We keep being asked for a compact pneumatic rack and pinion rotary actuator by people who build indexing and clamping stations indoors, and we have nothing to sell them. I want two versions: one that swings 90 degrees and stands on its own feet, and one that swings 180 degrees and bolts on by its top face. The swing must never fall short, and up to 4 degrees over is fine. Plan on 1,000 of each a year. Torque is 34.5 N m at 1 MPa and 17 N m at 0.5 MPa, with a quarter turn in as little as 0.2 s. Each end needs an adjustable cushion good for 1.5 J. The shaft must bear 588 N pushing in, 196 N pulling out and 294 N across at mid-key. Air is filtered, up to 1 MPa, and we proof test at 1.5. Temperature is -5 to 60 °C.

Customers' hubs and frames are fixed. The shaft is 17 mm g6 with a 6 x 6 x 30 key set 5 mm from the tip, and the tip stands 40.8 mm above the top face. The key lies along the length at mid-swing. The top has a 30 x 2.2 mm pilot and four M10 threads, 12 deep, on a 60 mm square. The feet have four 9 mm holes at 239 x 50, with the body's centreline 50 mm up. There's one Rc1/8 port at each end, both on one side. Position switches slide in from the end: 4 mm round ones on the port side, a 7.6 mm flat holder opposite.

Keep the 90 within 290 x 85 x 145 mm and the 180 within 250 x 85 x 130 mm, 3.5 kg each. We're a pneumatics machine shop. Tooling money only stretches to one set for both versions, and the fitters build by hand with no shimming or setting of gears.

**Design reasoning**

## What 34.5 N m asks of bore and pinion

If friction takes a tenth, the pinion must see 34.5 / 0.9 = 38.3 N m. Piston area and pitch radius share that, and the radius also sets the stroke and so the length.

| Choice | Option | At the brief's limits | Result |
|---|---|---|---|
| Bore | 50 | radius 19.5, stroke 62 for 182°, about 280 long | over 250 |
| | **63** | radius 12.3, stroke 39, 220 long | fits |
| | 80 | radius 7.6; 80 plus two 6.5 walls is 93 wide | over 85, and the pinion is thinner than the shaft |
| Drive | two racks, one on each piston | air needed between the pistons | two running shaft seals at 1 MPa |
| | **one rack between two pistons** | gear room stays at atmosphere | no shaft seal |
| Rack | open C | 3,117 N on a bar 21 off centre: 97 MPa of bending | holds, but tilts the piston's seat |
| | **closed frame** | a bar on each side of the pinion | chosen |

Fourteen teeth of module 1.75 give a pitch radius of 12.25. Fourteen teeth would be undercut, so the profile is shifted by 0.3; about 0.18 is needed. At 1 MPa the piston gives 3,117 N, and 3,117 x 12.25 = 38.2 N m. Taking a form factor of 0.28 and no credit for the shift, tooth bending is 3,117 / (26 x 1.75 x 0.28) = 245 MPa, against about 430 at which tempered C45 yields; root fatigue under load from both sides has to be worked out. The flanks press at 0.418 x √(3,317 x 206,000 / (26 x 4.19)) = 1,050 MPa, where unhardened C45 endures about 600, so the racks' teeth must be hardened.

## Swing fixed by lengths alone

No setting is allowed, so each piston stops on a machined land of its cover. The stroke is body length, less the rack, less two pistons of 18.3 and two lands of 3.5. That gives 19.7 mm (92.1°) with a 135 body and a 71.7 rack, and 39.0 mm (182.4°) with 173.6 and 91.0. Body ends, rack, discs and lands can move the stroke by 0.27 mm, or 1.3°. Tooth play comes on top: 0.15 + 2 x 0.05 x tan 20° = 0.19 mm, or 0.9°, and up to 1.5° when the mesh tolerances let the rack float 0.18 further. To stay within the 4° allowed, the play must come down before release to 2 - 1.3 = 0.7°, or 0.15 mm, with the strokes centred on 92° and 182°. That takes fuller teeth and closer tolerances on sliders, racks and shaft seats, which have to be worked out and will make machining dearer. Apart from the feet with their spacers and bolts, only body and rack differ between the versions; the extrusion die and every other main piece are shared.

## Keeping the rack off the bore

The teeth push the rack away from the pinion with 3,117 x tan 20° = 1,134 N. Two acetal sliders on the rack's back carry this to the bore. The tooth force crosses the bore's axis 12.25 / tan 20° = 33.7 ahead of the pinion, so the sliders stand at the rack's ends. At the start of a stroke the leading one reaches 25.7. Until the rack has gone 8 mm, the driving piston takes the rest of the moment: (38,200 - 1,134 x 25.7) / 73 = about 125 N, which adds to the slider's load.

The pistons push directly on the rack's ends. A connecting screw with a square neck hooks each piston into a level keyhole. It cannot turn while the piston screw is tightened, and the rack can still float toward its sliders.

## Shaft, bearings and cap

Pinion and shaft are one piece. Taking only the 13.5 left under the keyway as a round bar, torsion is 16 x 34,500 / (π x 13.5³) = 71 MPa. The 294 N across adds 35 in bending, √(35² + 3 x 71²) = 128 in all, under a third of tempered C45's yield.

Two 6003 bearings stand 60 apart. Each takes half the tooth force, 3,117 / cos 20° / 2 = 1,660 N. The 294 N across adds 294 x 89 / 60 = 436 N to the upper one. That makes 2.1 kN against a static rating of about 3.2 kN. Push goes through the lower bearing into the body's floor. Pull goes through the upper one into the cap and four M4 screws, 49 N each.

## Stopping 1.5 J

A 20 mm boss on the piston enters a floating rubber ring in the cover about 5.8 mm before the stop. The trapped air can then leave only past a needle. With full drive still on, the mean trapped pressure is (3,117 + 1,500 / 5.8) / 2,803 mm² = 1.2 MPa. The peak is higher and hangs on the back-pressure when the ring closes; both have to be worked out against the piston seal's 1.6 MPa. On the return stroke the ring lifts 0.5 and lets air in. At 0.2 s a quarter turn the rack runs at 96 mm/s, and air passes the 4 mm port drilling at about 24 m/s.

## What each piece is made of

A steel body would weigh 2.8 kg before its holes (2,659 mm² x 135), against 1.0 kg in aluminium, and would break the 3.5 kg limit.

| Piece | Material | Process | What it asks of the shape |
|---|---|---|---|
| Bodies | aluminium 6063-T6 | extruded, sawn, bored, milled, anodised | switch grooves run full length |
| End cover | aluminium A380 | die cast, machined, painted | draft, ribs, even walls |
| Shaft cap | aluminium 6061-T6 | turned, milled, anodised | spigot and seat in one chucking |
| Pinion shaft | steel C45 | turned, milled, hobbed, hardened, ground | centres, grinding reliefs |
| Racks | steel C45 | milled from bar, broached, teeth hardened, back ground | open window for the broach, round roots at the ears |
| Slider | acetal | injection moulded | flat parting face, 2° draft |
| Piston discs | aluminium 6061-T6 | turned; inner one hard anodised | round throughout |
| Connecting screw | steel C45 | turned, neck milled | blind thread |
| Cushion needle | brass C360 | turned, socket broached | drilled pilot under the socket |
| Foot | steel DC01 (DD11 when hot rolled), 4.5 | laser cut, bent, nickel plated | inner bend radius 3 |
| Spacer | steel 11SMnPb30 | turned, blackened | none |

Bought: bearings, keys, screws, spring washers and pins, NBR seals, piston magnets, toothed needle rings and port plugs. There are no cables inside. Two air lines go to the ports, from a valve on the customer's machine. The covers' sides stand back behind the switch grooves, so switches slide in with the covers on, each groove from the end where no air fitting blocks it.

## Building it through the cap's hole

The lower bearing stands up into the bore, so no piston can pass it, and it is wider than the rack's window. That sets the order:

1. Press the lower bearing into the body.
2. Slide in the rack with its sliders and connecting screws, its timing mark under the middle of the cap's hole.
3. Lower the shaft through the window, keyway along the bore.
4. Fit the upper bearing and cap.
5. Fit each piston from its own end and tighten its screw; the pinion keeps the rack from rolling.
6. Fit the covers with their seals and needles, then the feet on the 90, then key and plugs.

For new seals, the covers, any feet and the pistons come off; the timing stays.

## Check against the brief

| Target | Verdict |
|---|---|
| 90° and 180°, up to 4° over | missed at the tolerance limits: the rack gives 90.9 to 93.4 and 181.1 to 183.7, but tooth play can shift the shaft by 1.5°, to 89.4 and 179.6 at worst, or up to 94.9 and 185.2 when the load runs on; mid-tolerance units keep 91.3 and 181.5 |
| 34.5 and 17 N m | to be tested with hardened rack teeth: friction may take 9.6% and 11% |
| Quarter turn in 0.2 s; 1.5 J | to be tested |
| Shaft loads | bearings within rating; cap seat to be tested |
| 1.5 MPa proof | to be tested; 1.5 x 31.5 / 2.6 = 18 MPa behind the grooves |
| -5 to 60 °C | to be tested |
| 90: 290 x 85 x 145 | met: 259 x 76 x 128.8 |
| 180: 250 x 85 x 130 | met: 219.6 x 76 x 116.8, over the cover bosses |
| 3.5 kg each | met: 3.1 kg each, feet included |
| Hub, frame, port and switch sizes | as given, but three need mending: the port is drawn parallel over an 8.8 drill, too wide for Rc1/8, and must be tapped taper over about 8.4; the 7.6 groove leaves its holder no clearance and must be widened to about 7.8; the pilot has no fit yet and needs one, such as h9 |
| 1,000 of each a year, one set of tooling | volume suits these processes; one set of tooling met: the extrusion, cover and slider dies serve both, and one broach four gaps wide cuts the racks' 8 and 12 gaps in two and three passes; the racks are milled from C45 bar, which takes more machine time than casting but saves two wax dies |
| No shimming or gear setting | met for end play; the mesh runs free as drawn, but must be checked for binding with the play cut to 0.15 mm |

The model doesn't yet have the changes due before release: it still has unhardened racks, those three sizes and the wider tooth play, with the tolerances behind it.

Weak spots:

- The bore cuts into both bearing supports. Along the bore the lower seat is 3.7 high, and the cap's spigot meets only 1.2 of wall; the pressure on both has to be worked out.
- The pistons have no wear ring, so an anodised land takes the 125 N. If it scores in a wear test, a ring must be added.
- Without shims, the shaft's end play can be anything from 0.06 to 0.58; the buyer has yet to say whether customers' hubs allow that.
- The gear room is open to dust around the shaft and through the floor, which is acceptable indoors only.

design.py (build123d, millimetres) builds the pieces and their assembly, and ends with product, the parts list, where each made piece names the folder of its shop programs. Its other words: bodies: what moves as one, the first standing still; joins: how the copies of a body hold; joints: a tree, each at 0 in the pose drawn; flexible: thin and springy; stops: copies that meet at the end of a range; couples: gears, screws, belts and cables; order: each copy with the way it comes from, and how far; show: about six seconds of the product at work; yearly: how many are made in a year; spec: the ratings, loads, sizes and flows of such a product; drives: what moves each axis; tools: tool points with their payload; tolerances: datums, sizes and fits that matter, by piece. Part 1 of 2:

FILE: design.py
"""Pneumatic rack and pinion rotary actuator, bore 63: the 90 degree version on feet and the 180 degree version."""

from math import acos, cos, degrees, pi, radians, sin, sqrt, tan

from build123d import *


# Both versions
BORE = 63
SHORT_BODY = 135
LONG_BODY = 173.6
SHORT_RACK = 71.7  # gives 92 degrees, in the middle of the band of 90 to 94
LONG_RACK = SHORT_RACK + (LONG_BODY - SHORT_BODY) / 2
AXIS_ON_FEET = 50
LONG_UNIT_AT = (-33, -266)
LONG_UNIT_TURN = 124
DRILL_POINT = 140
EDGE = 0.3
LEAD_IN = 0.5

# Body
SIDE = 76
TOP = SIDE / 2
BODY_CORNER = 1.5
GROOVE_PITCH = 18  # two round grooves for 4 mm cylinder switches
GROOVE_W = 4.3
GROOVE_MOUTH = 3.3
GROOVE_DEPTH = 5
GROOVE_LIP = 0.8
RAIL_W = 7.6  # one flat groove with an undercut, for a switch holder
RAIL_DEPTH = 2.5
RAIL_LIP = 1.2
RAIL_UNDERCUT = 1.8
GASKET_CHAMFER = 1.5  # ends inside the cover's port face
BOLT_SQUARE = 56.5  # ISO 15552, bore 63
BOLT_D, BOLT_PITCH = 8, 1.25
BOLT_DRILL = 6.8
BOLT_TAP_DEPTH, BOLT_DRILL_DEPTH = 17, 21
MOUNT_SQUARE = 60
MOUNT_D, MOUNT_PITCH = 10, 1.5
MOUNT_DRILL = 8.5
MOUNT_TAP_DEPTH, MOUNT_DRILL_DEPTH = 12, 16
CAP_RECESS_D = 58.3
CAP_BORE = 43
FLOOR_HOLE = 17.5  # clears the shaft and vents the gear room

# Ball bearings 6003
BEARING_BORE, BEARING_OD, BEARING_W = 17, 35, 10
SEAT_D = BEARING_OD - 0.02  # N7
INNER_RING_OD, OUTER_RING_ID = 22.8, 23.3
LOWER_SEAT = -35.2
SEAT_MOUTH, SEAT_LEAD_IN = -27.5, 2
RING_RELIEF_D, RING_RELIEF = 28, 0.5
END_PLAY = 0.2  # of the shaft between the inner rings

# Pinion shaft, with a keyway for a 6 x 6 key to DIN 6885
SHAFT_D = 17
JOURNAL_D = SHAFT_D - 0.01  # g6 from end to end, so that the shaft slides into both bearings by hand
SHAFT_TIP = TOP + 40.8
SHAFT_FOOT = -37.3
SHAFT_CHAMFER = 0.8
MODULE, TEETH, SHIFT, PRESSURE_ANGLE, BACKLASH = 1.75, 14, 0.3, 20, 0.15
PITCH_R = MODULE * TEETH / 2
TIP_R = PITCH_R + MODULE * (1 + SHIFT)
ROOT_R = PITCH_R - MODULE * (1.25 - SHIFT)
SHOULDER_SPAN = 50
LOWER_SHOULDER = LOWER_SEAT + BEARING_W
UPPER_SHOULDER = LOWER_SHOULDER + SHOULDER_SPAN
COLLAR_D, COLLAR_H = 20.6, 0.6  # bears on the inner ring only
TOOTH_CHAMFER = 1.5
GRIND_RELIEF_D, GRIND_RELIEF_W = 16.4, 1.5
CENTRE_D, CENTRE_PILOT, CENTRE_DEPTH = 4, 2, 4
KEY_W, KEY_H, KEY_L = 6, 6, 30
KEYWAY_W, KEYWAY_DEPTH, KEYWAY_ROOT = KEY_W - 0.02, 3.5, 0.2  # P9
KEY_FROM_TIP = 5
KEY_MID = SHAFT_TIP - KEY_FROM_TIP - KEY_L / 2

# Shaft cap
CAP_D, CAP_T = 58, 5
PILOT_D, PILOT_H = 30, 2.2
CAP_SPIGOT_D, CAP_SPIGOT_L = CAP_BORE - 0.02, 8.2  # g7, so that the spigot takes the tooth force and the screws only hold it down
CAP_HOLE = 17.4
CAP_SEAT = UPPER_SHOULDER + BEARING_W + END_PLAY - (TOP - CAP_T)  # over the flange's underside
CAP_SCREW_CIRCLE = 50
CAP_SCREW_D, CAP_SCREW_PITCH, CAP_SCREW_L = 4, 0.7, 8
CAP_SCREW_DRILL, CAP_SCREW_HOLE = 3.3, 4.5
CAP_SCREW_HEAD_D, CAP_SCREW_HEAD_H = 7, 2.6
NOTCH_W, NOTCH_DEPTH = 8, 3

# Rack
RACK_W, RACK_H = 55, 26
RACK_END_WALL = 6
RACK_LINE = PITCH_R + SHIFT * MODULE
RACK_PITCH = pi * MODULE
RACK_ROOT_R = 0.5
WINDOW_SIDE, WINDOW_CORNER = 15.5, 3
SHORT_GAPS, LONG_GAPS = 8, 12
EAR_W, EAR_H, EAR_L, EAR_FOOT, EAR_ROOT = 37, 44, 9, 14.5, 1
HOOK_SLOT_H, HOOK_SLOT_END = 10.2, 5.5  # a level keyhole: the rack hangs on the necks, shaft up or down, and floats toward its sliders
KEYHOLE_D, KEYHOLE_AT = 13.3, 8
MARK_D, MARK_DEPTH, MARK_AT = 3, 0.8, -18.5  # timing mark behind the middle tooth, in sight through the cap's hole

# Slider and its spring pins
SLIDER_L, SLIDER_W, SLIDER_T, SLIDER_CORNER = 21, 22, 5, 1
# The tooth force crosses the bore's axis 33.7 ahead of the pinion, so the sliders stand at the rack's ends. The leading one
# spans that point after 8 of the stroke; before that the driving piston takes 125 N at most, at 1 MPa.
SLIDER_FROM_END = SLIDER_L / 2 + 0.3
SLIDER_R = BORE / 2 - 0.05
SLIDER_DRAFT = 2
CHANNEL_W, CHANNEL_FLOOR, CHANNEL_ROOT = 6, 3.1, 0.9
GREASE_GROOVES, GREASE_PITCH, GREASE_R, GREASE_DEPTH = 4, 5, 0.8, 0.5
PIN_D, PIN_L, PIN_WALL, PIN_SLOT = 2, 6, 0.4, 0.24
PIN_PITCH, PIN_PROUD, PIN_HOLE_DEPTH = 13, 2.7, 3.5

# Piston
PISTON_D, RIM_D = 62.7, 62.2  # only the wide land behind the seal can touch the bore
INNER_DISC_T = 16.4
SEAL_GROOVE_D, SEAL_GROOVE_W, SEAL_LAND = 53, 6.8, 3.3
SEAL_H, SEAL_LIP_PRELOAD = 6.5, 0.4
MAGNET_OD, MAGNET_ID, MAGNET_T = 62, 48, 5
MAGNET_STEP_D, MAGNET_STEP_H = 47.7, 5.2
DISC_PILOT_D, DISC_RECESS = 26, 2
DISC_PILOT_L, DISC_PILOT_PLAY = 1.8, 0.08  # short of its floor: the discs seat face to face, right behind the cover's stop
FLANGE_T = 1.9
PISTON_T = INNER_DISC_T + FLANGE_T
CUSHION_BOSS_D, CUSHION_BOSS_L = 20, 11.5
CUSHION_NOSE_D, CUSHION_NOSE_L = 18, 3.5
HEAD_POCKET_D, HEAD_POCKET_DEPTH = 14, 8.5
PISTON_HOLE = 8.4
PISTON_SCREW_L = 20  # tightened to 8 N m
PISTON_ORING = (10, 1.5)
PISTON_ORING_GROOVE_D, PISTON_ORING_GROOVE_W = 12.4, 2.2
SLEEVE_HOLE = 10.2
HOOK_POCKET_D, HOOK_POCKET_DEPTH = 14, 10.1

# Connecting screw
HOOK_BODY_D, HOOK_BODY_L = 13.9, 10
HOOK_SLEEVE_D, HOOK_SLEEVE_L = 10, 4.1  # the O-ring seals on this plain sleeve, and the thread inside it is blind
HOOK_NECK, HOOK_NECK_L, HOOK_CORNER = 10, 6.4, 2.2
HOOK_HEAD_D, HOOK_HEAD_L = 13, 3.7
HOOK_TAP_DEPTH, HOOK_DRILL_DEPTH = 15, 17.5

# End cover
COVER_SIDE, COVER_T, COVER_CORNER = 75, 20, 1.6
COVER_DRAFT, POCKET_DRAFT = 1, 2.4
COVER_ROUND, LUG_ROOT = 1, 1.2
PORT_FACE, BACK_FACE, SET_BACK_W = 33, 35.5, 36.6  # set back, so that switches slide into the body's grooves
LUG_T, LUG_ROOM_R = 8.8, 11.2  # lugs no thicker than a die casting bears
BOLT_HOLE = 9
BOSS_D, BOSS_H, BOSS_CHAMFER, BOSS_LAND = 38, 3, 1, 0.4
RIB, CORNER_RIB = 5, 4
POCKET_END, PORT_POCKET_END, POCKET_CORNER = 33, 30.5, 1.5
POCKET_DEPTH, PORT_POCKET_DEPTH, VALVE_POCKET_DEPTH, POCKET_ROOT = 17, 3.3, 5.5, 0.6
SPIGOT_D, SPIGOT_L, SPIGOT_LIP = 62.9, 3.2, 0.8
STOP_D, STOP_H = 34, 3.5  # the piston stops on this land, and its thin flange stays clear of the spigot
VENTS, VENT_W = 4, 5  # lead the air across the land at the start of a stroke
GASKET, GASKET_SEAT_D, GASKET_AT = (60, 2), 60.4, -0.8
RECESS_D, RECESS_FLOOR, RECESS_DRAFT = 57, -1.5, 5
CUSHION_RING_OD, CUSHION_RING_H, CUSHION_SEAT = 28, 5, 3.2
CUSHION_GROOVE_D, CUSHION_GROOVE_W = 29, 5.5  # the ring floats behind a lip: it seals on the floor to cushion, and lifts to let air in
CUSHION_LIP_D = 19.4
CUSHION_MOUTH_D, CUSHION_FLOOR_STOCK = 25, 0.3  # the ring goes in through this mouth; the die leaves stock on the groove's floor
CHAMBER_D, CHAMBER_END, CHAMBER_CHAMFER = 23, 18, 1  # as close round the boss as the cast wall bears, so that the groove's floor backs the ring
RELIEF_D, RELIEF_DRAFT = 7, 3  # cored holes that even the walls
RELIEFS = [(-1, -21, 12), (6.5, -18, 4), (15, -20, 12), (-15.5, -19, 11), (17.5, 17.5, 1), (-17.5, 17.5, 1)]  # x, y and floor
PORT_OFF_CENTRE, PORT_FROM_FACE = 7, 10
PORT_AT = (PORT_OFF_CENTRE, COVER_T - PORT_FROM_FACE)
PORT_D, PORT_PITCH, PORT_DRILL = 9.728, 0.907, 8.8  # Rc1/8 to ISO 7-1, without its taper
PORT_TAP_DEPTH, PORT_DRILL_DEPTH = 7.5, 9.5
AIRWAY_D, AIRWAY_DEPTH = 4, 29
NEEDLE_AT = (-8.5, 7.2)
NEEDLE_MOUTH_D, NEEDLE_MOUTH_DEPTH = 10, 2
NEEDLE_BORE_D, NEEDLE_BORE_DEPTH = 8, 8.4
NEEDLE_THREAD_D, NEEDLE_PITCH, NEEDLE_DRILL = 5, 0.5, 4.5
NEEDLE_TAP_DEPTH, NEEDLE_DRILL_DEPTH = 16.3, 18.7
SEAT_HOLE_D, SEAT_HOLE_DEPTH = 2.5, 29
BYPASS_D, BYPASS_FROM_FACE = 2, 16.8

# Cushion needle, from its shoulder inward, and the toothed push-in ring that ends its travel
NEEDLE_STEM_D, NEEDLE_STEM_L = 5, 1.4
NEEDLE_SOCKET, NEEDLE_SOCKET_DEPTH = 2.5, 2.2  # for a hexagon key
NEEDLE_SOCKET_DRILL, NEEDLE_SOCKET_DRILL_DEPTH = 2.55, 3
NEEDLE_COLLAR_D, NEEDLE_LAND = 7.85, 1
NEEDLE_ORING, NEEDLE_GROOVE_D, NEEDLE_GROOVE_W = (5.5, 1.5), 5.6, 2
NEEDLE_COLLAR_L = 2 * NEEDLE_LAND + NEEDLE_GROOVE_W
NEEDLE_RELIEF_D, NEEDLE_RELIEF_W = 4.2, 1.5
NEEDLE_THREAD_END = 11.4
NEEDLE_SHANK_D, NEEDLE_POINT_D = 3, 1.5
NEEDLE_CONE_START, NEEDLE_L = 13.7, 18.2
SEAT_DEPTH = NEEDLE_DRILL_DEPTH + (NEEDLE_DRILL - SEAT_HOLE_D) / 2 / tan(radians(DRILL_POINT / 2))
NEEDLE_SHUT = SEAT_DEPTH - NEEDLE_CONE_START - (NEEDLE_L - NEEDLE_CONE_START) * (NEEDLE_SHANK_D - SEAT_HOLE_D) / (NEEDLE_SHANK_D - NEEDLE_POINT_D)
NEEDLE_SET = 3  # depth of the shoulder as delivered
WASHER_OD, WASHER_ID, WASHER_T = 10.3, 5.6, 0.3  # drawn free, with its teeth standing into the wall of the mouth
WASHER_TEETH, WASHER_NOTCH_W, WASHER_ROOT_D = 6, 2, 8.4
WASHER_FLAT_D, WASHER_RAKE = 9, 30  # the teeth lean toward the mouth: they give on the way in and bite on the way out

# Port plug; it grips the thread's crests, which are not drawn
PLUG_FLANGE_D, PLUG_FLANGE_T = 12, 0.7
PLUG_D, PLUG_END_D, PLUG_L, PLUG_WALL = 9.75, 8.6, 6, 0.9

# Foot and spacer
SPACER_D, SPACER_BORE, SPACER_L = 17, 8.5, 11.5
FOOT_T, FOOT_W, FOOT_H = 4.5, 76, 35
FOOT_BEND_R, FOOT_CORNER = 3, 3
FOOT_BACK = SHORT_BODY / 2 + LUG_T + SPACER_L
FOOT_HOLE_D, FOOT_HOLE_SPAN, FOOT_HOLE_PITCH = 9, 239, 50
FOOT_HOLE_X = FOOT_HOLE_SPAN / 2 - FOOT_BACK
FOOT_TOE = 10
FOOT_L = FOOT_HOLE_X + FOOT_TOE
FOOT_ARC_R = 20
DART_PITCH, DART_LEG, DART_R, DART_FLANK = 36, 6, 5.5, 35

# Cover bolts ISO 4762, tightened to 12 N m, on spring washers DIN 7980 that they press flat
COVER_BOLT_L, FOOT_BOLT_L = 25, 40
BOLT_HEAD_D, BOLT_HEAD_H, BOLT_SOCKET, BOLT_SOCKET_DEPTH = 13, 8, 6, 4.4
SPRING_WASHER_OD, SPRING_WASHER_ID, SPRING_WASHER_T = 12.7, 8.1, 2

ON_BASE = (Align.CENTER, Align.CENTER, Align.MIN)
HANGING = (Align.CENTER, Align.CENTER, Align.MAX)


def point_length(d):
    """Length of a drill's point."""
    return d / 2 / tan(radians(DRILL_POINT / 2))


def turned(*outline):
    """A solid of revolution about z, from (radius, z) corners."""
    with BuildPart() as part:
        with BuildSketch(Plane.XZ):
            with BuildLine():
                Polyline(*outline, close=True)
            make_face()
        revolve(axis=Axis.Z)
    return part.part


def drilled(d, depth):
    """The room of a drilled hole that starts at z = 0 and runs down."""
    return turned((0, 0), (d / 2, 0), (d / 2, -depth), (0, -depth - point_length(d)))


def tapped(d, tap_depth, drill, drill_depth):
    """The room of a blind tapped hole with a chamfered mouth."""
    return turned((0, 0), (d / 2 + EDGE, 0), (d / 2, -EDGE), (d / 2, -tap_depth), (drill / 2, -tap_depth), (drill / 2, -drill_depth), (0, -drill_depth - point_length(drill)))


def body_section():
    """The outline of the extrusion: x is across the body, y is up."""
    with BuildSketch() as section:
        RectangleRounded(SIDE, SIDE, BODY_CORNER)
        flare = (GROOVE_W - GROOVE_MOUTH) / 2
        middle = GROOVE_DEPTH - GROOVE_W / 2
        with Locations((-TOP, GROOVE_PITCH / 2), (-TOP, -GROOVE_PITCH / 2)):
            flank = [(0, GROOVE_MOUTH / 2), (GROOVE_LIP, GROOVE_MOUTH / 2), (GROOVE_LIP + flare, GROOVE_W / 2), (middle, GROOVE_W / 2)]
            Polygon(*[(x, -y) for x, y in flank], *flank[::-1], align=None, mode=Mode.SUBTRACT)
            with Locations((middle, 0)):
                Circle(GROOVE_W / 2, mode=Mode.SUBTRACT)
        with Locations((TOP, RAIL_W / 2)):
            Rectangle(RAIL_DEPTH, RAIL_W, align=Align.MAX, mode=Mode.SUBTRACT)
        with Locations((TOP - RAIL_LIP, -RAIL_W / 2)):
            Rectangle(RAIL_DEPTH - RAIL_LIP, RAIL_UNDERCUT, align=Align.MAX, mode=Mode.SUBTRACT)
    return section.sketch


def body(length):
    """The cylinder tube, along x, with the shaft's seats on z."""
    section = body_section()
    mouth = turned((0, 0), (BORE / 2 + GASKET_CHAMFER, 0), (BORE / 2, -GASKET_CHAMFER), (0, -GASKET_CHAMFER))
    bolt_hole = tapped(BOLT_D, BOLT_TAP_DEPTH, BOLT_DRILL, BOLT_DRILL_DEPTH)
    mount_hole = tapped(MOUNT_D, MOUNT_TAP_DEPTH, MOUNT_DRILL, MOUNT_DRILL_DEPTH)
    shaft_room = turned((0, TOP), (CAP_RECESS_D / 2, TOP), (CAP_RECESS_D / 2, TOP - CAP_T), (CAP_BORE / 2 + EDGE, TOP - CAP_T), (CAP_BORE / 2, TOP - CAP_T - EDGE),
                        (CAP_BORE / 2, 0), (SEAT_D / 2 + SEAT_LEAD_IN, 0), (SEAT_D / 2 + SEAT_LEAD_IN, SEAT_MOUTH + SEAT_LEAD_IN / tan(radians(30))),
                        (SEAT_D / 2, SEAT_MOUTH), (SEAT_D / 2, LOWER_SEAT), (RING_RELIEF_D / 2, LOWER_SEAT),
                        (RING_RELIEF_D / 2, LOWER_SEAT - RING_RELIEF), (FLOOR_HOLE / 2, LOWER_SEAT - RING_RELIEF), (FLOOR_HOLE / 2, -TOP), (0, -TOP))
    with BuildPart() as part:
        with BuildSketch(Plane.YZ):
            add(section)
            Circle(BORE / 2, mode=Mode.SUBTRACT)
        extrude(amount=length / 2, both=True)
        with Locations(Plane.YZ.offset(length / 2), (-Plane.YZ).offset(length / 2)):
            add(mouth, mode=Mode.SUBTRACT)
            with GridLocations(BOLT_SQUARE, BOLT_SQUARE, 2, 2):
                add(bolt_hole, mode=Mode.SUBTRACT)
        add(shaft_room, mode=Mode.SUBTRACT)
        with Locations((0, 0, TOP)):
            with GridLocations(MOUNT_SQUARE, MOUNT_SQUARE, 2, 2):
                add(mount_hole, mode=Mode.SUBTRACT)
            with PolarLocations(CAP_SCREW_CIRCLE / 2, 4, 45):
                Hole(CAP_SCREW_D / 2, TOP / 2)
    return part.part


def make_short_body():
    return body(SHORT_BODY)


def make_long_body():
    return body(LONG_BODY)


def cover_pockets():
    """The mouths of the eight pockets between the cover's ribs."""
    with BuildSketch() as pockets:
        with Locations((0, (POCKET_END - PORT_POCKET_END) / 2)):
            Rectangle(2 * POCKET_END, POCKET_END + PORT_POCKET_END)
        Circle(BOSS_D / 2 + BOSS_LAND, mode=Mode.SUBTRACT)
        for angle in (0, 90):
            Rectangle(2 * COVER_SIDE, RIB, rotation=angle, mode=Mode.SUBTRACT)
            Rectangle(2 * COVER_SIDE, CORNER_RIB, rotation=angle + 45, mode=Mode.SUBTRACT)
        room = 2 * (LUG_ROOM_R + CORNER_RIB)
        with GridLocations(BOLT_SQUARE + room, BOLT_SQUARE + room, 2, 2):
            RectangleRounded(2 * room, 2 * room, room / 2, mode=Mode.SUBTRACT)
    return pockets.faces()


def is_corner(part, edge):
    """True where two faces meet at an angle."""
    a, b = (face.normal_at(edge.center()) for face in part.faces() if any(edge.is_same(e) for e in face.edges()))
    return a.get_angle(b) > 1


def lug_roots():
    """The blends between the four bolt seats and their walls; they run out toward the cover's sides."""
    sunk = EDGE / 10  # so that they cut into seat and wall
    r, inset = LUG_ROOM_R + LUG_T * tan(radians(COVER_DRAFT)) + sunk, COVER_CORNER - LUG_ROOT
    with BuildPart() as rooms:
        with BuildSketch(Plane.XY.offset(LUG_T - sunk)):
            with GridLocations(BOLT_SQUARE + 2 * LUG_ROOM_R, BOLT_SQUARE + 2 * LUG_ROOM_R, 2, 2):
                RectangleRounded(2 * (LUG_ROOM_R + r), 2 * (LUG_ROOM_R + r), r)
        extrude(amount=COVER_T, taper=-COVER_DRAFT)
        fillet(rooms.edges().group_by(Axis.Z)[0], LUG_ROOT)
    with BuildPart() as roots:
        with BuildSketch(Plane.XY.offset(LUG_T - 2 * sunk)):
            with Locations((0, (BACK_FACE - PORT_FACE) / 2)):
                Rectangle(COVER_SIDE - 2 * (COVER_ROUND + EDGE), BACK_FACE + PORT_FACE - 2 * inset)
        extrude(amount=LUG_ROOT + EDGE, taper=45)
        add(rooms.part, mode=Mode.SUBTRACT)
    return roots.part


def cover_head():
    """All of the cover that stands outside the body, as cast: z = 0 lies on the body's end, the port looks to -y."""
    pockets, roots = cover_pockets(), lug_roots()
    with BuildPart() as plate:
        with BuildSketch():
            with GridLocations((COVER_SIDE + SET_BACK_W) / 2, 0, 2, 1):
                RectangleRounded((COVER_SIDE - SET_BACK_W) / 2, COVER_SIDE, COVER_CORNER)
            with Locations((0, (BACK_FACE - PORT_FACE) / 2)):
                Rectangle(BOLT_SQUARE, BACK_FACE + PORT_FACE)
        extrude(amount=LUG_T)
        draft(plate.faces().filter_by(Plane.XY, reverse=True), Plane.XY, COVER_DRAFT)
        fillet([e for e in plate.edges().group_by(Axis.Z)[-1] if abs(e.center().X) > 1], COVER_ROUND)
    with BuildPart() as head:
        with BuildSketch():
            with Locations((0, (BACK_FACE - PORT_FACE) / 2)):
                Rectangle(COVER_SIDE, BACK_FACE + PORT_FACE)
            room = 2 * LUG_ROOM_R
            with GridLocations(BOLT_SQUARE + room, BOLT_SQUARE + room, 2, 2):
                RectangleRounded(2 * room, 2 * room, LUG_ROOM_R, mode=Mode.SUBTRACT)
        extrude(amount=COVER_T)
        fillet([e for e in head.edges().filter_by(Axis.Z) if max(abs(e.center().X), abs(e.center().Y)) > BOLT_SQUARE / 2 + 1], COVER_CORNER)
        draft(head.faces().filter_by(Plane.XY, reverse=True), Plane.XY, COVER_DRAFT)
        fillet(head.edges().group_by(Axis.Z)[-1], COVER_ROUND)
        add(plate.part)
        add(roots)
        for mouth in pockets:
            x, y, _ = mouth.center()
            depth = POCKET_DEPTH if y > -abs(x) else PORT_POCKET_DEPTH if x * PORT_AT[0] > 0 else VALVE_POCKET_DEPTH
            with BuildPart(mode=Mode.SUBTRACT) as core:
                extrude(Pos(0, 0, COVER_T) * mouth, depth, dir=(0, 0, -1))
                fillet([e for e in core.edges().filter_by(Axis.Z) if is_corner(core.part, e)], POCKET_CORNER)
                draft(core.faces().filter_by(Plane.XY, reverse=True), Plane((0, 0, COVER_T), z_dir=(0, 0, -1)), POCKET_DRAFT)
                fillet(core.edges().group_by(Axis.Z)[0], POCKET_ROOT)
        with BuildPart() as boss:
            with Locations((0, 0, COVER_T)):
                Cone(BOSS_D / 2, BOSS_D / 2 - BOSS_H * tan(radians(POCKET_DRAFT)), BOSS_H, align=ON_BASE)
            chamfer(boss.edges().group_by(Axis.Z)[-1], BOSS_CHAMFER)
    return head.part


def chamber_r(z, d=CHAMBER_D):
    """Radius of the cored cushion chamber or of its mouth, which have draft."""
    return d / 2 - (z - CUSHION_SEAT) * tan(radians(POCKET_DRAFT))


def chamber_end():
    """(radius, z) round the closed end of the cushion chamber."""
    start = CHAMBER_END - CHAMBER_CHAMFER
    return [(chamber_r(start), start), (chamber_r(CHAMBER_END) - CHAMBER_CHAMFER, CHAMBER_END), (0, CHAMBER_END)]


def cover_hollow():
    """The rooms that the die leaves in the cover's inner side: recess round the stop, vents, cored holes and cushion chamber."""
    start = -STOP_H - 1
    lean = (RECESS_FLOOR - start) * tan(radians(RECESS_DRAFT))
    recess = turned((STOP_D / 2 - lean, start), (RECESS_D / 2 + lean, start), (RECESS_D / 2, RECESS_FLOOR), (STOP_D / 2, RECESS_FLOOR))
    step = CUSHION_SEAT - CUSHION_FLOOR_STOCK
    chamber = turned((0, start), (chamber_r(start, CUSHION_MOUTH_D), start), (chamber_r(step, CUSHION_MOUTH_D), step), (chamber_r(step), step), *chamber_end())
    with BuildPart() as reliefs:
        for x, y, floor in RELIEFS:
            with Locations((x, y, start)):
                Cone(RELIEF_D / 2, RELIEF_D / 2 - (floor - start) * tan(radians(RELIEF_DRAFT)), floor - start, align=ON_BASE)
        fillet([e for e in reliefs.edges().filter_by(GeomType.CIRCLE) if e.center().Z > start + 1], COVER_ROUND)
    with BuildPart() as hollow:
        add(recess)
        fillet(hollow.edges().group_by(Axis.Z)[-1].sort_by(SortBy.LENGTH)[-1], POCKET_ROOT)
        with BuildSketch(Plane.XY.offset(RECESS_FLOOR)):
            with PolarLocations((CUSHION_MOUTH_D + STOP_D) / 4, VENTS, 45):
                Rectangle(STOP_D - CUSHION_MOUTH_D, VENT_W)
        extrude(amount=start - RECESS_FLOOR, taper=-RECESS_DRAFT)
        add([chamber, reliefs.part])
    return hollow.part


def on_port_face(at):
    """A place on the cover's port face, z outward."""
    return Location((at[0], -PORT_FACE, at[1]), (90, 0, 0))


def make_end_cover():
    head = cover_head()
    spigot = turned((0, 0), (GASKET_SEAT_D / 2, 0), (GASKET_SEAT_D / 2, SPIGOT_LIP - SPIGOT_L), (SPIGOT_D / 2, SPIGOT_LIP - SPIGOT_L),
                    (SPIGOT_D / 2, EDGE - SPIGOT_L), (SPIGOT_D / 2 - EDGE, -SPIGOT_L), ((STOP_D + RECESS_D) / 4, -SPIGOT_L), (STOP_D / 2, -STOP_H), (0, -STOP_H))
    hollow = cover_hollow()
    port = [tapped(PORT_D, PORT_TAP_DEPTH, PORT_DRILL, PORT_DRILL_DEPTH), drilled(AIRWAY_D, AIRWAY_DEPTH)]
    valve = [turned((0, 0), (NEEDLE_MOUTH_D / 2 + EDGE, 0), (NEEDLE_MOUTH_D / 2, -EDGE), (NEEDLE_MOUTH_D / 2, -NEEDLE_MOUTH_DEPTH), (NEEDLE_BORE_D / 2 + EDGE, -NEEDLE_MOUTH_DEPTH),
                    (NEEDLE_BORE_D / 2, -NEEDLE_MOUTH_DEPTH - EDGE), (NEEDLE_BORE_D / 2, -NEEDLE_BORE_DEPTH), (NEEDLE_THREAD_D / 2, -NEEDLE_BORE_DEPTH),
                    (NEEDLE_THREAD_D / 2, -NEEDLE_TAP_DEPTH), (0, -NEEDLE_TAP_DEPTH)), drilled(NEEDLE_DRILL, NEEDLE_DRILL_DEPTH), drilled(SEAT_HOLE_D, SEAT_HOLE_DEPTH)]
    bypass = drilled(BYPASS_D, NEEDLE_AT[1] + STOP_H)
    with BuildPart() as cover:
        add(head)
        add(spigot)
        add(hollow, mode=Mode.SUBTRACT)
        with Locations((0, 0, CUSHION_SEAT)):
            Cylinder(CUSHION_GROOVE_D / 2, CUSHION_GROOVE_W, align=HANGING, mode=Mode.SUBTRACT)
        with GridLocations(BOLT_SQUARE, BOLT_SQUARE, 2, 2):
            Hole(BOLT_HOLE / 2)
        with Locations(on_port_face(PORT_AT)):
            add(port, mode=Mode.SUBTRACT)
        with Locations(on_port_face(NEEDLE_AT)):
            add(valve, mode=Mode.SUBTRACT)
        with Locations(Location((NEEDLE_AT[0], BYPASS_FROM_FACE - PORT_FACE, -STOP_H), (180, 0, 0))):
            add(bypass, mode=Mode.SUBTRACT)
    return cover.part


def make_shaft_cap():
    """z = 0 is the underside of the flange."""
    blank = turned((CAP_HOLE / 2, CAP_T + PILOT_H), (PILOT_D / 2 - EDGE, CAP_T + PILOT_H), (PILOT_D / 2, CAP_T + PILOT_H - EDGE), (PILOT_D / 2, CAP_T),
                   (CAP_D / 2 - EDGE, CAP_T), (CAP_D / 2, CAP_T - EDGE), (CAP_D / 2, EDGE), (CAP_D / 2 - EDGE, 0), (CAP_SPIGOT_D / 2, 0),
                   (CAP_SPIGOT_D / 2, LEAD_IN - CAP_SPIGOT_L), (CAP_SPIGOT_D / 2 - LEAD_IN, -CAP_SPIGOT_L), (SEAT_D / 2 + LEAD_IN, -CAP_SPIGOT_L),
                   (SEAT_D / 2, LEAD_IN - CAP_SPIGOT_L), (SEAT_D / 2, CAP_SEAT), (RING_RELIEF_D / 2, CAP_SEAT),
                   (RING_RELIEF_D / 2, CAP_SEAT + 2 * RING_RELIEF), (CAP_HOLE / 2, CAP_SEAT + 2 * RING_RELIEF))
    with BuildPart() as cap:
        add(blank)
        with BuildSketch(Plane.XY.offset(CAP_T)):
            with PolarLocations(CAP_SCREW_CIRCLE / 2 + NOTCH_W / 2, 4, 45):
                SlotCenterToCenter(NOTCH_W, NOTCH_W)
        extrude(amount=-NOTCH_DEPTH, mode=Mode.SUBTRACT)
        with PolarLocations(CAP_SCREW_CIRCLE / 2, 4, 45):
            Hole(CAP_SCREW_HOLE / 2)
    return cap.part


def polar(r, angle):
    return r * cos(radians(angle)), r * sin(radians(angle))


def pinion_section():
    """Involute teeth, one of them on +x."""
    alpha = radians(PRESSURE_ANGLE)
    base = PITCH_R * cos(alpha)
    half = (MODULE * (pi / 2 + 2 * SHIFT * tan(alpha)) - BACKLASH) / 2 / PITCH_R + tan(alpha) - alpha
    flank = [(r, degrees(half - tan(acos(base / r)) + acos(base / r))) for r in (base + (TIP_R - base) * (k / 5) ** 2 for k in range(6))]
    step = 360 / TEETH
    foot = step / 2 - 1.2
    with BuildSketch() as section:
        with BuildLine():
            for mid in (k * step for k in range(TEETH)):
                for side in (-1, 1):
                    Spline(*[polar(r, mid + side * a) for r, a in flank])
                    TangentArc(polar(base, mid + side * flank[0][1]), polar(ROOT_R, mid + side * foot), tangent=polar(-1, mid + side * flank[0][1]))
                ThreePointArc(polar(TIP_R, mid - flank[-1][1]), polar(TIP_R, mid), polar(TIP_R, mid + flank[-1][1]))
                ThreePointArc(polar(ROOT_R, mid + foot), polar(ROOT_R, mid + step / 2), polar(ROOT_R, mid + step - foot))
        make_face()
    return section.sketch


def shaft_end(shoulder, end):
    """(radius, z) from the teeth out to one end of the shaft: chamfer, collar, grinding relief, journal, centre hole."""
    way = 1 if end > shoulder else -1
    teeth = shoulder - way * COLLAR_H
    cone = (CENTRE_D - CENTRE_PILOT) / 2 / tan(radians(30))
    return [(TIP_R, teeth - way * TOOTH_CHAMFER), (TIP_R - TOOTH_CHAMFER, teeth), (COLLAR_D / 2, teeth), (COLLAR_D / 2, shoulder), (GRIND_RELIEF_D / 2, shoulder),
            (GRIND_RELIEF_D / 2, shoulder + way * GRIND_RELIEF_W), (JOURNAL_D / 2, shoulder + way * GRIND_RELIEF_W), (JOURNAL_D / 2, end - way * SHAFT_CHAMFER),
            (JOURNAL_D / 2 - SHAFT_CHAMFER, end), (CENTRE_D / 2, end), (CENTRE_PILOT / 2, end - way * cone), (CENTRE_PILOT / 2, end - way * CENTRE_DEPTH),
            (0, end - way * (CENTRE_DEPTH + point_length(CENTRE_PILOT)))]


def make_pinion_shaft():
    """z = 0 is the axis of the bore; the keyway looks to -x."""
    blank = turned(*shaft_end(UPPER_SHOULDER, SHAFT_TIP), *shaft_end(LOWER_SHOULDER, SHAFT_FOOT)[::-1])
    teeth = pinion_section()
    with BuildPart() as shaft:
        add(blank)
        with BuildSketch(Plane.XY.offset(LOWER_SHOULDER)):
            Circle(TIP_R + 1)
            add(teeth, mode=Mode.SUBTRACT)
        extrude(amount=SHOULDER_SPAN, mode=Mode.SUBTRACT)
        with BuildSketch(Plane.YZ.offset(-SHAFT_D / 2)):
            with Locations((0, KEY_MID)):
                SlotOverall(KEY_L, KEYWAY_W, rotation=90)
        extrude(amount=KEYWAY_DEPTH, mode=Mode.SUBTRACT)
        fillet(shaft.edges(Select.LAST).group_by(Axis.X)[-1], KEYWAY_ROOT)
    return shaft.part


def rack_window(length, gaps):
    """The window in the rack, with the teeth along its -y side."""
    tips, roots = MODULE - RACK_LINE, -RACK_LINE - 1.25 * MODULE
    wide, narrow = (RACK_PITCH / 4 + (y + RACK_LINE) * tan(radians(PRESSURE_ANGLE)) for y in (tips, roots))
    with BuildSketch() as window:
        with Locations((0, tips)):
            RectangleRounded(length - 2 * RACK_END_WALL, WINDOW_SIDE - tips, WINDOW_CORNER, align=(Align.CENTER, Align.MIN))
        with GridLocations(RACK_PITCH, 0, gaps, 1):
            Polygon((-wide, tips), (-narrow, roots), (narrow, roots), (wide, tips), align=None)
        fillet(window.vertices().group_by(Axis.Y)[0], RACK_ROOT_R)
    return window.sketch


def rack_frame(length):
    """The rack without window and keyholes: a bar with a tall ear at each end, and a timing mark on top and below."""
    with BuildPart() as frame:
        Box(length, RACK_W, RACK_H)
        with BuildSketch(Plane.XZ) as ears:
            flank = [(length / 2, EAR_H / 2), (length / 2 - EAR_L, EAR_H / 2), (length / 2 - EAR_FOOT, RACK_H / 2)]
            Polygon(*flank, *[(x, -z) for x, z in flank[::-1]], align=None)
            fillet([v for v in ears.vertices() if abs(v.X - flank[1][0]) < 0.1], WINDOW_CORNER)
            mirror(about=Plane.YZ)
        extrude(amount=EAR_W / 2, both=True)
        fillet([e for e in frame.edges() if abs(abs(e.center().Z) - RACK_H / 2) < 0.01 and abs(e.center().Y) < EAR_W / 2 + 0.01 and abs(e.center().X) < length / 2 - 0.01], EAR_ROOT)
        with Locations(Plane.XY.offset(RACK_H / 2), Plane(origin=(0, 0, -RACK_H / 2), x_dir=(-1, 0, 0), z_dir=(0, 0, -1))):
            with Locations((0, MARK_AT)):
                Cone(MARK_D / 2 - MARK_DEPTH, MARK_D / 2, MARK_DEPTH, align=HANGING, mode=Mode.SUBTRACT)
    return frame.part


def slider_places(length):
    return [side * (length / 2 - SLIDER_FROM_END) for side in (-1, 1)]


def pin_places(length):
    return [x + side * PIN_PITCH / 2 for x in slider_places(length) for side in (-1, 1)]


def rack(length, gaps):
    frame, window, pin_hole = rack_frame(length), rack_window(length, gaps), drilled(PIN_D, PIN_HOLE_DEPTH)
    with BuildPart() as part:
        add(frame)
        extrude(window, EAR_H, both=True, mode=Mode.SUBTRACT)
        with BuildSketch(Plane.YZ):
            with Locations((-HOOK_SLOT_END, 0)):
                RectangleRounded(HOOK_SLOT_END + KEYHOLE_AT, HOOK_SLOT_H, HOOK_CORNER, align=(Align.MIN, Align.CENTER))
            with Locations((KEYHOLE_AT, 0)):
                Circle(KEYHOLE_D / 2)
        extrude(amount=length, both=True, mode=Mode.SUBTRACT)
        with Locations(*[Location((x, -RACK_W / 2, 0), (90, 0, 0)) for x in pin_places(length)]):
            add(pin_hole, mode=Mode.SUBTRACT)
    return part.part


def make_short_rack():
    return rack(SHORT_RACK, SHORT_GAPS)


def make_long_rack():
    return rack(LONG_RACK, LONG_GAPS)


def make_slider():
    """z = 0 lies on the rack's back, x runs along the bore."""
    with BuildPart() as slider:
        with BuildSketch():
            RectangleRounded(SLIDER_L, SLIDER_W, SLIDER_CORNER)
        extrude(amount=SLIDER_T, taper=SLIDER_DRAFT)
        with Locations((0, 0, -RACK_W / 2)):
            Cylinder(SLIDER_R, 2 * SLIDER_L, rotation=(0, 90, 0), mode=Mode.INTERSECT)
            with GridLocations(GREASE_PITCH, 0, GREASE_GROOVES, 1):
                Torus(SLIDER_R + GREASE_R - GREASE_DEPTH, GREASE_R, rotation=(0, 90, 0), mode=Mode.SUBTRACT)
        with BuildSketch(Plane.YZ) as channel:
            Polygon((-CHANNEL_W / 2 + EDGE, CHANNEL_FLOOR), (CHANNEL_W / 2 - EDGE, CHANNEL_FLOOR), (CHANNEL_W / 2 + EDGE, SLIDER_T), (-CHANNEL_W / 2 - EDGE, SLIDER_T), align=None)
            fillet(channel.vertices().group_by(Axis.Y)[0], CHANNEL_ROOT)
        extrude(amount=SLIDER_L, both=True, mode=Mode.SUBTRACT)
        with GridLocations(PIN_PITCH, 0, 2, 1):
            Hole(PIN_D / 2)
    return slider.part


def make_inner_piston_disc():
    """z = 0 bears on the rack."""
    r, floor, step = PISTON_D / 2, INNER_DISC_T - DISC_RECESS, INNER_DISC_T - MAGNET_STEP_H
    groove = floor - PISTON_ORING_GROOVE_W
    with BuildPart() as disc:
        with BuildSketch(Plane.XZ):
            with BuildLine():
                Polyline((HOOK_POCKET_D / 2 + 2 * LEAD_IN, 0), (r - LEAD_IN, 0), (r, LEAD_IN), (r, SEAL_LAND), (SEAL_GROOVE_D / 2, SEAL_LAND),
                         (SEAL_GROOVE_D / 2, SEAL_LAND + SEAL_GROOVE_W), (RIM_D / 2, SEAL_LAND + SEAL_GROOVE_W), (RIM_D / 2, step), (MAGNET_STEP_D / 2, step),
                         (MAGNET_STEP_D / 2, INNER_DISC_T - LEAD_IN), (MAGNET_STEP_D / 2 - LEAD_IN, INNER_DISC_T), (DISC_PILOT_D / 2 + EDGE, INNER_DISC_T),
                         (DISC_PILOT_D / 2, INNER_DISC_T - EDGE), (DISC_PILOT_D / 2, floor), (PISTON_ORING_GROOVE_D / 2, floor), (PISTON_ORING_GROOVE_D / 2, groove),
                         (SLEEVE_HOLE / 2, groove), (SLEEVE_HOLE / 2, HOOK_POCKET_DEPTH), (HOOK_POCKET_D / 2, HOOK_POCKET_DEPTH), (HOOK_POCKET_D / 2, 2 * LEAD_IN), close=True)
            make_face()
        revolve(axis=Axis.Z)
    return disc.part


def make_outer_piston_disc():
    """z = 0 is the flange's face toward the magnet."""
    pilot_r, pilot_l, tip = (DISC_PILOT_D - DISC_PILOT_PLAY) / 2, DISC_PILOT_L, FLANGE_T + CUSHION_BOSS_L
    with BuildPart() as disc:
        with BuildSketch(Plane.XZ):
            with BuildLine():
                Polyline((PISTON_HOLE / 2, -pilot_l), (pilot_r - LEAD_IN, -pilot_l), (pilot_r, LEAD_IN - pilot_l), (pilot_r, 0), (RIM_D / 2, 0), (RIM_D / 2, FLANGE_T - EDGE),
                         (RIM_D / 2 - EDGE, FLANGE_T), (CUSHION_BOSS_D / 2, FLANGE_T), (CUSHION_BOSS_D / 2, tip - CUSHION_NOSE_L), (CUSHION_NOSE_D / 2, tip),
                         (HEAD_POCKET_D / 2, tip), (HEAD_POCKET_D / 2, tip - HEAD_POCKET_DEPTH), (PISTON_HOLE / 2, tip - HEAD_POCKET_DEPTH), close=True)
            make_face()
        revolve(axis=Axis.Z)
    return disc.part


def make_connecting_screw():
    """z = 0 is the shoulder that the piston is drawn against; the square neck keeps it from turning in the rack."""
    neck, end = -HOOK_BODY_L - HOOK_NECK_L, -HOOK_BODY_L - HOOK_NECK_L - HOOK_HEAD_L
    blank = turned((0, HOOK_SLEEVE_L), (HOOK_SLEEVE_D / 2 - EDGE, HOOK_SLEEVE_L), (HOOK_SLEEVE_D / 2, HOOK_SLEEVE_L - EDGE), (HOOK_SLEEVE_D / 2, 0),
                   (HOOK_BODY_D / 2 - EDGE, 0), (HOOK_BODY_D / 2, -EDGE), (HOOK_BODY_D / 2, -HOOK_BODY_L), (HOOK_HEAD_D / 2, -HOOK_BODY_L),
                   (HOOK_HEAD_D / 2, end + LEAD_IN), (HOOK_HEAD_D / 2 - LEAD_IN, end), (0, end))
    thread = tapped(BOLT_D, HOOK_TAP_DEPTH, BOLT_DRILL, HOOK_DRILL_DEPTH)
    with BuildPart() as screw:
        add(blank)
        with BuildSketch(Plane.XY.offset(neck)):
            Circle(HOOK_BODY_D)
            RectangleRounded(HOOK_NECK, HOOK_NECK, HOOK_CORNER, mode=Mode.SUBTRACT)
        extrude(amount=HOOK_NECK_L, mode=Mode.SUBTRACT)
        with Locations((0, 0, HOOK_SLEEVE_L)):
            add(thread, mode=Mode.SUBTRACT)
    return screw.part


def make_cushion_needle():
    """z = 0 is the shoulder that meets the needle washer."""
    r, thread_r, relief = NEEDLE_COLLAR_D / 2, NEEDLE_THREAD_D / 2, NEEDLE_COLLAR_L + NEEDLE_RELIEF_W
    blank = turned((0, NEEDLE_STEM_L), (NEEDLE_STEM_D / 2 - EDGE, NEEDLE_STEM_L), (NEEDLE_STEM_D / 2, NEEDLE_STEM_L - EDGE), (NEEDLE_STEM_D / 2, 0), (r, 0), (r, -NEEDLE_LAND),
                   (NEEDLE_GROOVE_D / 2, -NEEDLE_LAND), (NEEDLE_GROOVE_D / 2, NEEDLE_LAND - NEEDLE_COLLAR_L), (r, NEEDLE_LAND - NEEDLE_COLLAR_L), (r, -NEEDLE_COLLAR_L),
                   (NEEDLE_RELIEF_D / 2, -NEEDLE_COLLAR_L), (NEEDLE_RELIEF_D / 2, -relief), (thread_r, -relief), (thread_r, LEAD_IN - NEEDLE_THREAD_END),
                   (thread_r - LEAD_IN, -NEEDLE_THREAD_END), (NEEDLE_SHANK_D / 2, -NEEDLE_THREAD_END), (NEEDLE_SHANK_D / 2, -NEEDLE_CONE_START),
                   (NEEDLE_POINT_D / 2, -NEEDLE_L), (0, -NEEDLE_L))
    pilot = drilled(NEEDLE_SOCKET_DRILL, NEEDLE_SOCKET_DRILL_DEPTH)
    with BuildPart() as needle:
        add(blank)
        with Locations((0, 0, NEEDLE_STEM_L)):
            add(pilot, mode=Mode.SUBTRACT)
        with BuildSketch(Plane.XY.offset(NEEDLE_STEM_L)):
            RegularPolygon(NEEDLE_SOCKET / 2, 6, major_radius=False)
        extrude(amount=-NEEDLE_SOCKET_DEPTH, mode=Mode.SUBTRACT)
    return needle.part


def make_needle_washer():
    """z = 0 lies on its seat in the cover."""
    underside = [(WASHER_ID / 2, 0), (WASHER_FLAT_D / 2, 0), (WASHER_OD / 2, (WASHER_OD - WASHER_FLAT_D) / 2 * tan(radians(WASHER_RAKE)))]
    dish = turned(*underside, *[(r, z + WASHER_T) for r, z in underside[::-1]])
    with BuildPart() as washer:
        add(dish)
        with BuildSketch():
            with PolarLocations(WASHER_ROOT_D / 2 + WASHER_NOTCH_W / 2, WASHER_TEETH, 30):
                RectangleRounded(WASHER_NOTCH_W, WASHER_NOTCH_W, WASHER_T)
        extrude(amount=NEEDLE_MOUTH_DEPTH, mode=Mode.SUBTRACT)
    return washer.part


def bent_angle(offset):
    """The room on the inner side of the foot's bend, with its two darts, grown by offset."""
    corner, far = FOOT_T - offset, 2 * FOOT_L
    with BuildPart() as room:
        with BuildSketch(Plane.XZ):
            with Locations((corner, corner)):
                RectangleRounded(far, far, FOOT_BEND_R + offset, align=Align.MIN)
        extrude(amount=FOOT_W, both=True)
        r = DART_R - offset
        axis = FOOT_T + DART_LEG / 2 - DART_R / sqrt(2)
        for y in (-DART_PITCH / 2, DART_PITCH / 2):
            with BuildSketch(Plane((axis, y, axis), x_dir=(0, 1, 0), z_dir=(1, 0, -1))):
                lean, down = radians(DART_FLANK), -3 * FOOT_T
                touch = (r * cos(lean), r * sin(lean))
                spread = touch[0] + (touch[1] - down) * tan(lean)
                Circle(r)
                Polygon(touch, (-touch[0], touch[1]), (-spread, down), (spread, down), align=None)
            extrude(amount=FOOT_L / 2, both=True, mode=Mode.SUBTRACT)
    return room.part


def make_foot():
    """x = 0 bears on the spacers, z = 0 on the floor."""
    outer, inner = bent_angle(FOOT_T), bent_angle(0)
    with BuildPart() as foot:
        Box(FOOT_L, FOOT_W, FOOT_H, align=(Align.MIN, Align.CENTER, Align.MIN))
        fillet(foot.edges().filter_by(Axis.Z).group_by(Axis.X)[-1], FOOT_CORNER)
        add(inner, mode=Mode.SUBTRACT)
        fillet(foot.edges().filter_by(Axis.X).group_by(Axis.Z)[-1], FOOT_CORNER)
        add(outer, mode=Mode.INTERSECT)
        with BuildSketch(Plane.YZ):
            with Locations((0, AXIS_ON_FEET)):
                Circle(FOOT_ARC_R)
                with GridLocations(BOLT_SQUARE, BOLT_SQUARE, 2, 2):
                    Circle(BOLT_HOLE / 2)
        extrude(amount=FOOT_T, mode=Mode.SUBTRACT)
        with Locations((FOOT_HOLE_X, 0, 0)):
            with GridLocations(0, FOOT_HOLE_PITCH, 1, 2):
                Hole(FOOT_HOLE_D / 2)
    return foot.part


def make_spacer():
    with BuildPart() as spacer:
        Cylinder(SPACER_D / 2, SPACER_L, align=ON_BASE)
        chamfer(spacer.edges().filter_by(GeomType.CIRCLE), LEAD_IN)
        Hole(SPACER_BORE / 2)
    return spacer.part


def make_socket_screw(length):
    with BuildPart() as screw:
        Cylinder(BOLT_HEAD_D / 2, BOLT_HEAD_H, align=ON_BASE)
        fillet(screw.edges().group_by(Axis.Z)[-1], BOLT_HEAD_H / 10)
        Cylinder(BOLT_D / 2, length, align=HANGING)
        chamfer(screw.edges().group_by(Axis.Z)[0], (BOLT_D - BOLT_DRILL) / 2)
        with BuildSketch(Plane.XY.offset(BOLT_HEAD_H)):
            RegularPolygon(BOLT_SOCKET / 2, 6, major_radius=False)
        extrude(amount=-BOLT_SOCKET_DEPTH, mode=Mode.SUBTRACT)
    return screw.part


def make_cap_screw():
    recess = turned((0, CAP_SCREW_HEAD_H), (CAP_SCREW_D / 2 + EDGE, CAP_SCREW_HEAD_H), (LEAD_IN, LEAD_IN), (0, LEAD_IN))
    with BuildPart() as screw:
        Cylinder(CAP_SCREW_HEAD_D / 2, CAP_SCREW_HEAD_H, align=ON_BASE)
        fillet(screw.edges().group_by(Axis.Z)[-1], CAP_SCREW_HEAD_H / 2)
        Cylinder(CAP_SCREW_D / 2, CAP_SCREW_L, align=HANGING)
        chamfer(screw.edges().group_by(Axis.Z)[0], CAP_SCREW_PITCH / 2)
        with BuildPart(mode=Mode.SUBTRACT):
            for angle in (0, 90):
                Box(CAP_SCREW_HEAD_D, 1, CAP_SCREW_HEAD_H, align=ON_BASE, rotation=(0, 0, angle))
            add(recess, mode=Mode.INTERSECT)
    return screw.part


def make_ring(outside, inside, height):
    with BuildPart() as ring:
        Cylinder(outside / 2, height, align=ON_BASE)
        Hole(inside / 2)
    return ring.part


def make_spring_washer():
    ring = make_ring(SPRING_WASHER_OD, SPRING_WASHER_ID, SPRING_WASHER_T)
    with BuildPart() as washer:
        add(ring)
        with Locations(Location((SPRING_WASHER_OD / 2, 0, SPRING_WASHER_T / 2), (30, 0, 0))):
            Box(SPRING_WASHER_OD / 2, EDGE, 4 * SPRING_WASHER_T, mode=Mode.SUBTRACT)
    return washer.part


def make_outer_ring():
    with BuildPart() as ring:
        Cylinder(BEARING_OD / 2, BEARING_W, align=ON_BASE)
        chamfer(ring.edges().filter_by(GeomType.CIRCLE), EDGE)
        Hole(OUTER_RING_ID / 2)
    return ring.part


def make_key():
    with BuildPart() as key:
        with BuildSketch():
            SlotOverall(KEY_L, KEY_W)
        extrude(amount=KEY_H)
        chamfer(key.edges().group_by(Axis.Z)[0] + key.edges().group_by(Axis.Z)[-1], EDGE)
    return key.part


def make_spring_pin():
    with BuildPart() as pin:
        Cylinder(PIN_D / 2, PIN_L, align=HANGING)
        chamfer(pin.edges().filter_by(GeomType.CIRCLE), PIN_WALL, PIN_WALL / 2)
        Hole(PIN_D / 2 - PIN_WALL)
        with Locations((0, -PIN_D / 2, 0)):
            Box(PIN_SLOT, PIN_D, PIN_L, align=HANGING, mode=Mode.SUBTRACT)
    return pin.part


def make_o_ring(bore, cord):
    with BuildPart() as ring:
        Torus((bore + cord) / 2, cord / 2)
    return ring.part

def make_piston_seal():
    """A U-cup with its heel on z = 0; the lips are drawn free, standing into bore and groove."""
    inner, outer = SEAL_GROOVE_D / 2, BORE / 2
    mid, lip = (inner + outer) / 2, SEAL_H - 1
    return turned((inner + EDGE, 0), (outer - EDGE, 0), (outer - EDGE, SEAL_H / 2), (outer + SEAL_LIP_PRELOAD, lip), (outer - EDGE, SEAL_H), (outer - 1, SEAL_H),
                  (mid + LEAD_IN, SEAL_H / 2 - LEAD_IN), (mid - LEAD_IN, SEAL_H / 2 - LEAD_IN), (inner + 1, SEAL_H), (inner + EDGE, SEAL_H),
                  (inner - SEAL_LIP_PRELOAD, lip), (inner + EDGE, SEAL_H / 2))


def make_cushion_ring():
    """z = 0 lies on the floor of its groove; the lip is drawn free."""
    r, clear = CUSHION_RING_OD / 2, CUSHION_BOSS_D / 2 + LEAD_IN
    return turned((r - EDGE, 0), (r, -EDGE), (r, -CUSHION_RING_H), (clear + 1, -CUSHION_RING_H),
                  (CUSHION_LIP_D / 2, 1.5 - CUSHION_RING_H), (CUSHION_LIP_D / 2, 2 - CUSHION_RING_H), (clear, 3 - CUSHION_RING_H), (clear, 0))


def make_port_plug():
    """z = 0 is the underside of its flange."""
    return turned((PLUG_D / 2 - PLUG_WALL, PLUG_FLANGE_T), (PLUG_FLANGE_D / 2 - EDGE, PLUG_FLANGE_T), (PLUG_FLANGE_D / 2, PLUG_FLANGE_T - EDGE), (PLUG_FLANGE_D / 2, 0), (PLUG_D / 2, 0),
                  (PLUG_D / 2, -PLUG_L / 3), (PLUG_END_D / 2, -PLUG_L), (0, -PLUG_L), (0, PLUG_WALL - PLUG_L), (PLUG_END_D / 2 - PLUG_WALL, PLUG_WALL - PLUG_L))


# Each unit's frame: x along the bore, z along the shaft, the ports toward -y. Both stand at mid-stroke.
SHORT_UNIT = Location((0, 0, AXIS_ON_FEET))
LONG_UNIT = Location((*LONG_UNIT_AT, TOP), (0, 0, LONG_UNIT_TURN))
UNITS = [SHORT_UNIT, LONG_UNIT]
BODY_LENGTHS, RACK_LENGTHS = (SHORT_BODY, LONG_BODY), (SHORT_RACK, LONG_RACK)


def ends(lengths):
    """Both ends of a piece in each unit, z outward."""
    return [unit * Rot(0, turn, 0) * Pos(length / 2, 0, 0) * Rot(0, 90, 0) for unit, length in zip(UNITS, lengths) for turn in (0, 180)]


def bolt_seats(unit, length, height):
    """The four bolt seats at one height on a unit's covers, z outward."""
    return [unit * Rot(0, 0, turn) * Pos(length / 2 + LUG_T, side * BOLT_SQUARE / 2, height * BOLT_SQUARE / 2) * Rot(0, 90, 0) for turn in (0, 180) for side in (-1, 1)]


def up(z):
    return Pos(0, 0, z)


COVERS, PISTONS = ends(BODY_LENGTHS), ends(RACK_LENGTHS)
PORTS = [cover * on_port_face(PORT_AT) for cover in COVERS]
VALVES = [cover * on_port_face(NEEDLE_AT) for cover in COVERS]
PLAIN_SEATS = bolt_seats(SHORT_UNIT, SHORT_BODY, 1) + bolt_seats(LONG_UNIT, LONG_BODY, 1) + bolt_seats(LONG_UNIT, LONG_BODY, -1)
SPACER_SEATS = bolt_seats(SHORT_UNIT, SHORT_BODY, -1)
FOOT_SEATS = [seat * up(SPACER_L + FOOT_T) for seat in SPACER_SEATS]
BEARINGS = [unit * up(z) for unit in UNITS for z in (LOWER_SEAT, UPPER_SHOULDER)]
CAP_SCREWS = [unit * up(TOP - NOTCH_DEPTH) * place for unit in UNITS for place in PolarLocations(CAP_SCREW_CIRCLE / 2, 4, 45)]
SLIDERS = [unit * Location((x, -RACK_W / 2, 0), (90, 0, 0)) for unit, length in zip(UNITS, RACK_LENGTHS) for x in slider_places(length)]
PINS = [slider * Pos(side * PIN_PITCH / 2, 0, PIN_PROUD) for slider in SLIDERS for side in (-1, 1)]

if __name__ == "__main__":
    end_cover, shaft_cap, pinion_shaft, slider, foot, spacer = make_end_cover(), make_shaft_cap(), make_pinion_shaft(), make_slider(), make_foot(), make_spacer()
    inner_disc, outer_disc, connecting_screw = make_inner_piston_disc(), make_outer_piston_disc(), make_connecting_screw()
    needle, needle_washer, needle_seal = make_cushion_needle(), make_needle_washer(), make_o_ring(*NEEDLE_ORING)
    inner_ring, outer_ring, key = make_ring(INNER_RING_OD, BEARING_BORE, BEARING_W), make_outer_ring(), make_key()
    cover_bolt, foot_bolt, piston_screw = make_socket_screw(COVER_BOLT_L), make_socket_screw(FOOT_BOLT_L), make_socket_screw(PISTON_SCREW_L)
    cap_screw, spring_washer, spring_pin = make_cap_screw(), make_spring_washer(), make_spring_pin()
    piston_seal, piston_o_ring, magnet_ring = make_piston_seal(), make_o_ring(*PISTON_ORING), make_ring(MAGNET_OD, MAGNET_ID, MAGNET_T)
    gasket, cushion_ring, port_plug = make_o_ring(*GASKET), make_cushion_ring(), make_port_plug()
    assembly = Compound(children=[
        SHORT_UNIT * make_short_body(),  # Short body-1
        LONG_UNIT * make_long_body(),  # Long body-1
        SHORT_UNIT * make_short_rack(),  # Short rack-1
        LONG_UNIT * make_long_rack(),  # Long rack-1
        *[place * slider for place in SLIDERS],  # Slider
        *[place * spring_pin for place in PINS],  # Spring pin
        *[place * up(HOOK_POCKET_DEPTH) * connecting_screw for place in PISTONS],  # Connecting screw
        *[place * inner_disc for place in PISTONS],  # Inner piston disc
        *[place * up(SEAL_LAND) * piston_seal for place in PISTONS],  # Piston seal
        *[place * up(INNER_DISC_T - MAGNET_STEP_H) * magnet_ring for place in PISTONS],  # Magnet ring
        *[place * up(INNER_DISC_T - DISC_RECESS - PISTON_ORING_GROOVE_W / 2) * piston_o_ring for place in PISTONS],  # Piston O-ring
        *[place * up(INNER_DISC_T) * outer_disc for place in PISTONS],  # Outer piston disc
        *[place * up(PISTON_T + CUSHION_BOSS_L - HEAD_POCKET_DEPTH) * piston_screw for place in PISTONS],  # Piston screw with thread lock
        *[place * pinion_shaft for place in UNITS],  # Pinion shaft
        *[place * Location((KEYWAY_DEPTH - SHAFT_D / 2, 0, KEY_MID), (0, -90, 0)) * key for place in UNITS],  # Key
        *[place * inner_ring for place in BEARINGS],  # Bearing inner ring
        *[place * outer_ring for place in BEARINGS],  # Bearing outer ring
        *[place * up(TOP - CAP_T) * shaft_cap for place in UNITS],  # Shaft cap
        *[place * cap_screw for place in CAP_SCREWS],  # Cap screw
        *[place * end_cover for place in COVERS],  # End cover
        *[place * up(GASKET_AT) * gasket for place in COVERS],  # Tube gasket
        *[place * up(CUSHION_SEAT) * cushion_ring for place in COVERS],  # Cushion ring
        *[place * up(-NEEDLE_SET) * needle for place in VALVES],  # Cushion needle
        *[place * up(-NEEDLE_SET - NEEDLE_COLLAR_L / 2) * needle_seal for place in VALVES],  # Needle seal
        *[place * up(-NEEDLE_MOUTH_DEPTH) * needle_washer for place in VALVES],  # Needle washer
        *[place * port_plug for place in PORTS],  # Port plug
        *[place * spacer for place in SPACER_SEATS],  # Spacer
        *[Rot(0, 0, turn) * Pos(FOOT_BACK, 0, 0) * foot for turn in (0, 180)],  # Foot
        *[place * spring_washer for place in PLAIN_SEATS + FOOT_SEATS],  # Spring washer
        *[place * up(SPRING_WASHER_T) * cover_bolt for place in PLAIN_SEATS],  # Cover bolt
        *[place * up(SPRING_WASHER_T) * foot_bolt for place in FOOT_SEATS],  # Foot bolt
    ])


def at(place, x=0, y=0, z=0):
    """A point of a frame, in the product's frame."""
    return [round(v, 4) for v in (place * Pos(x, y, z)).position]
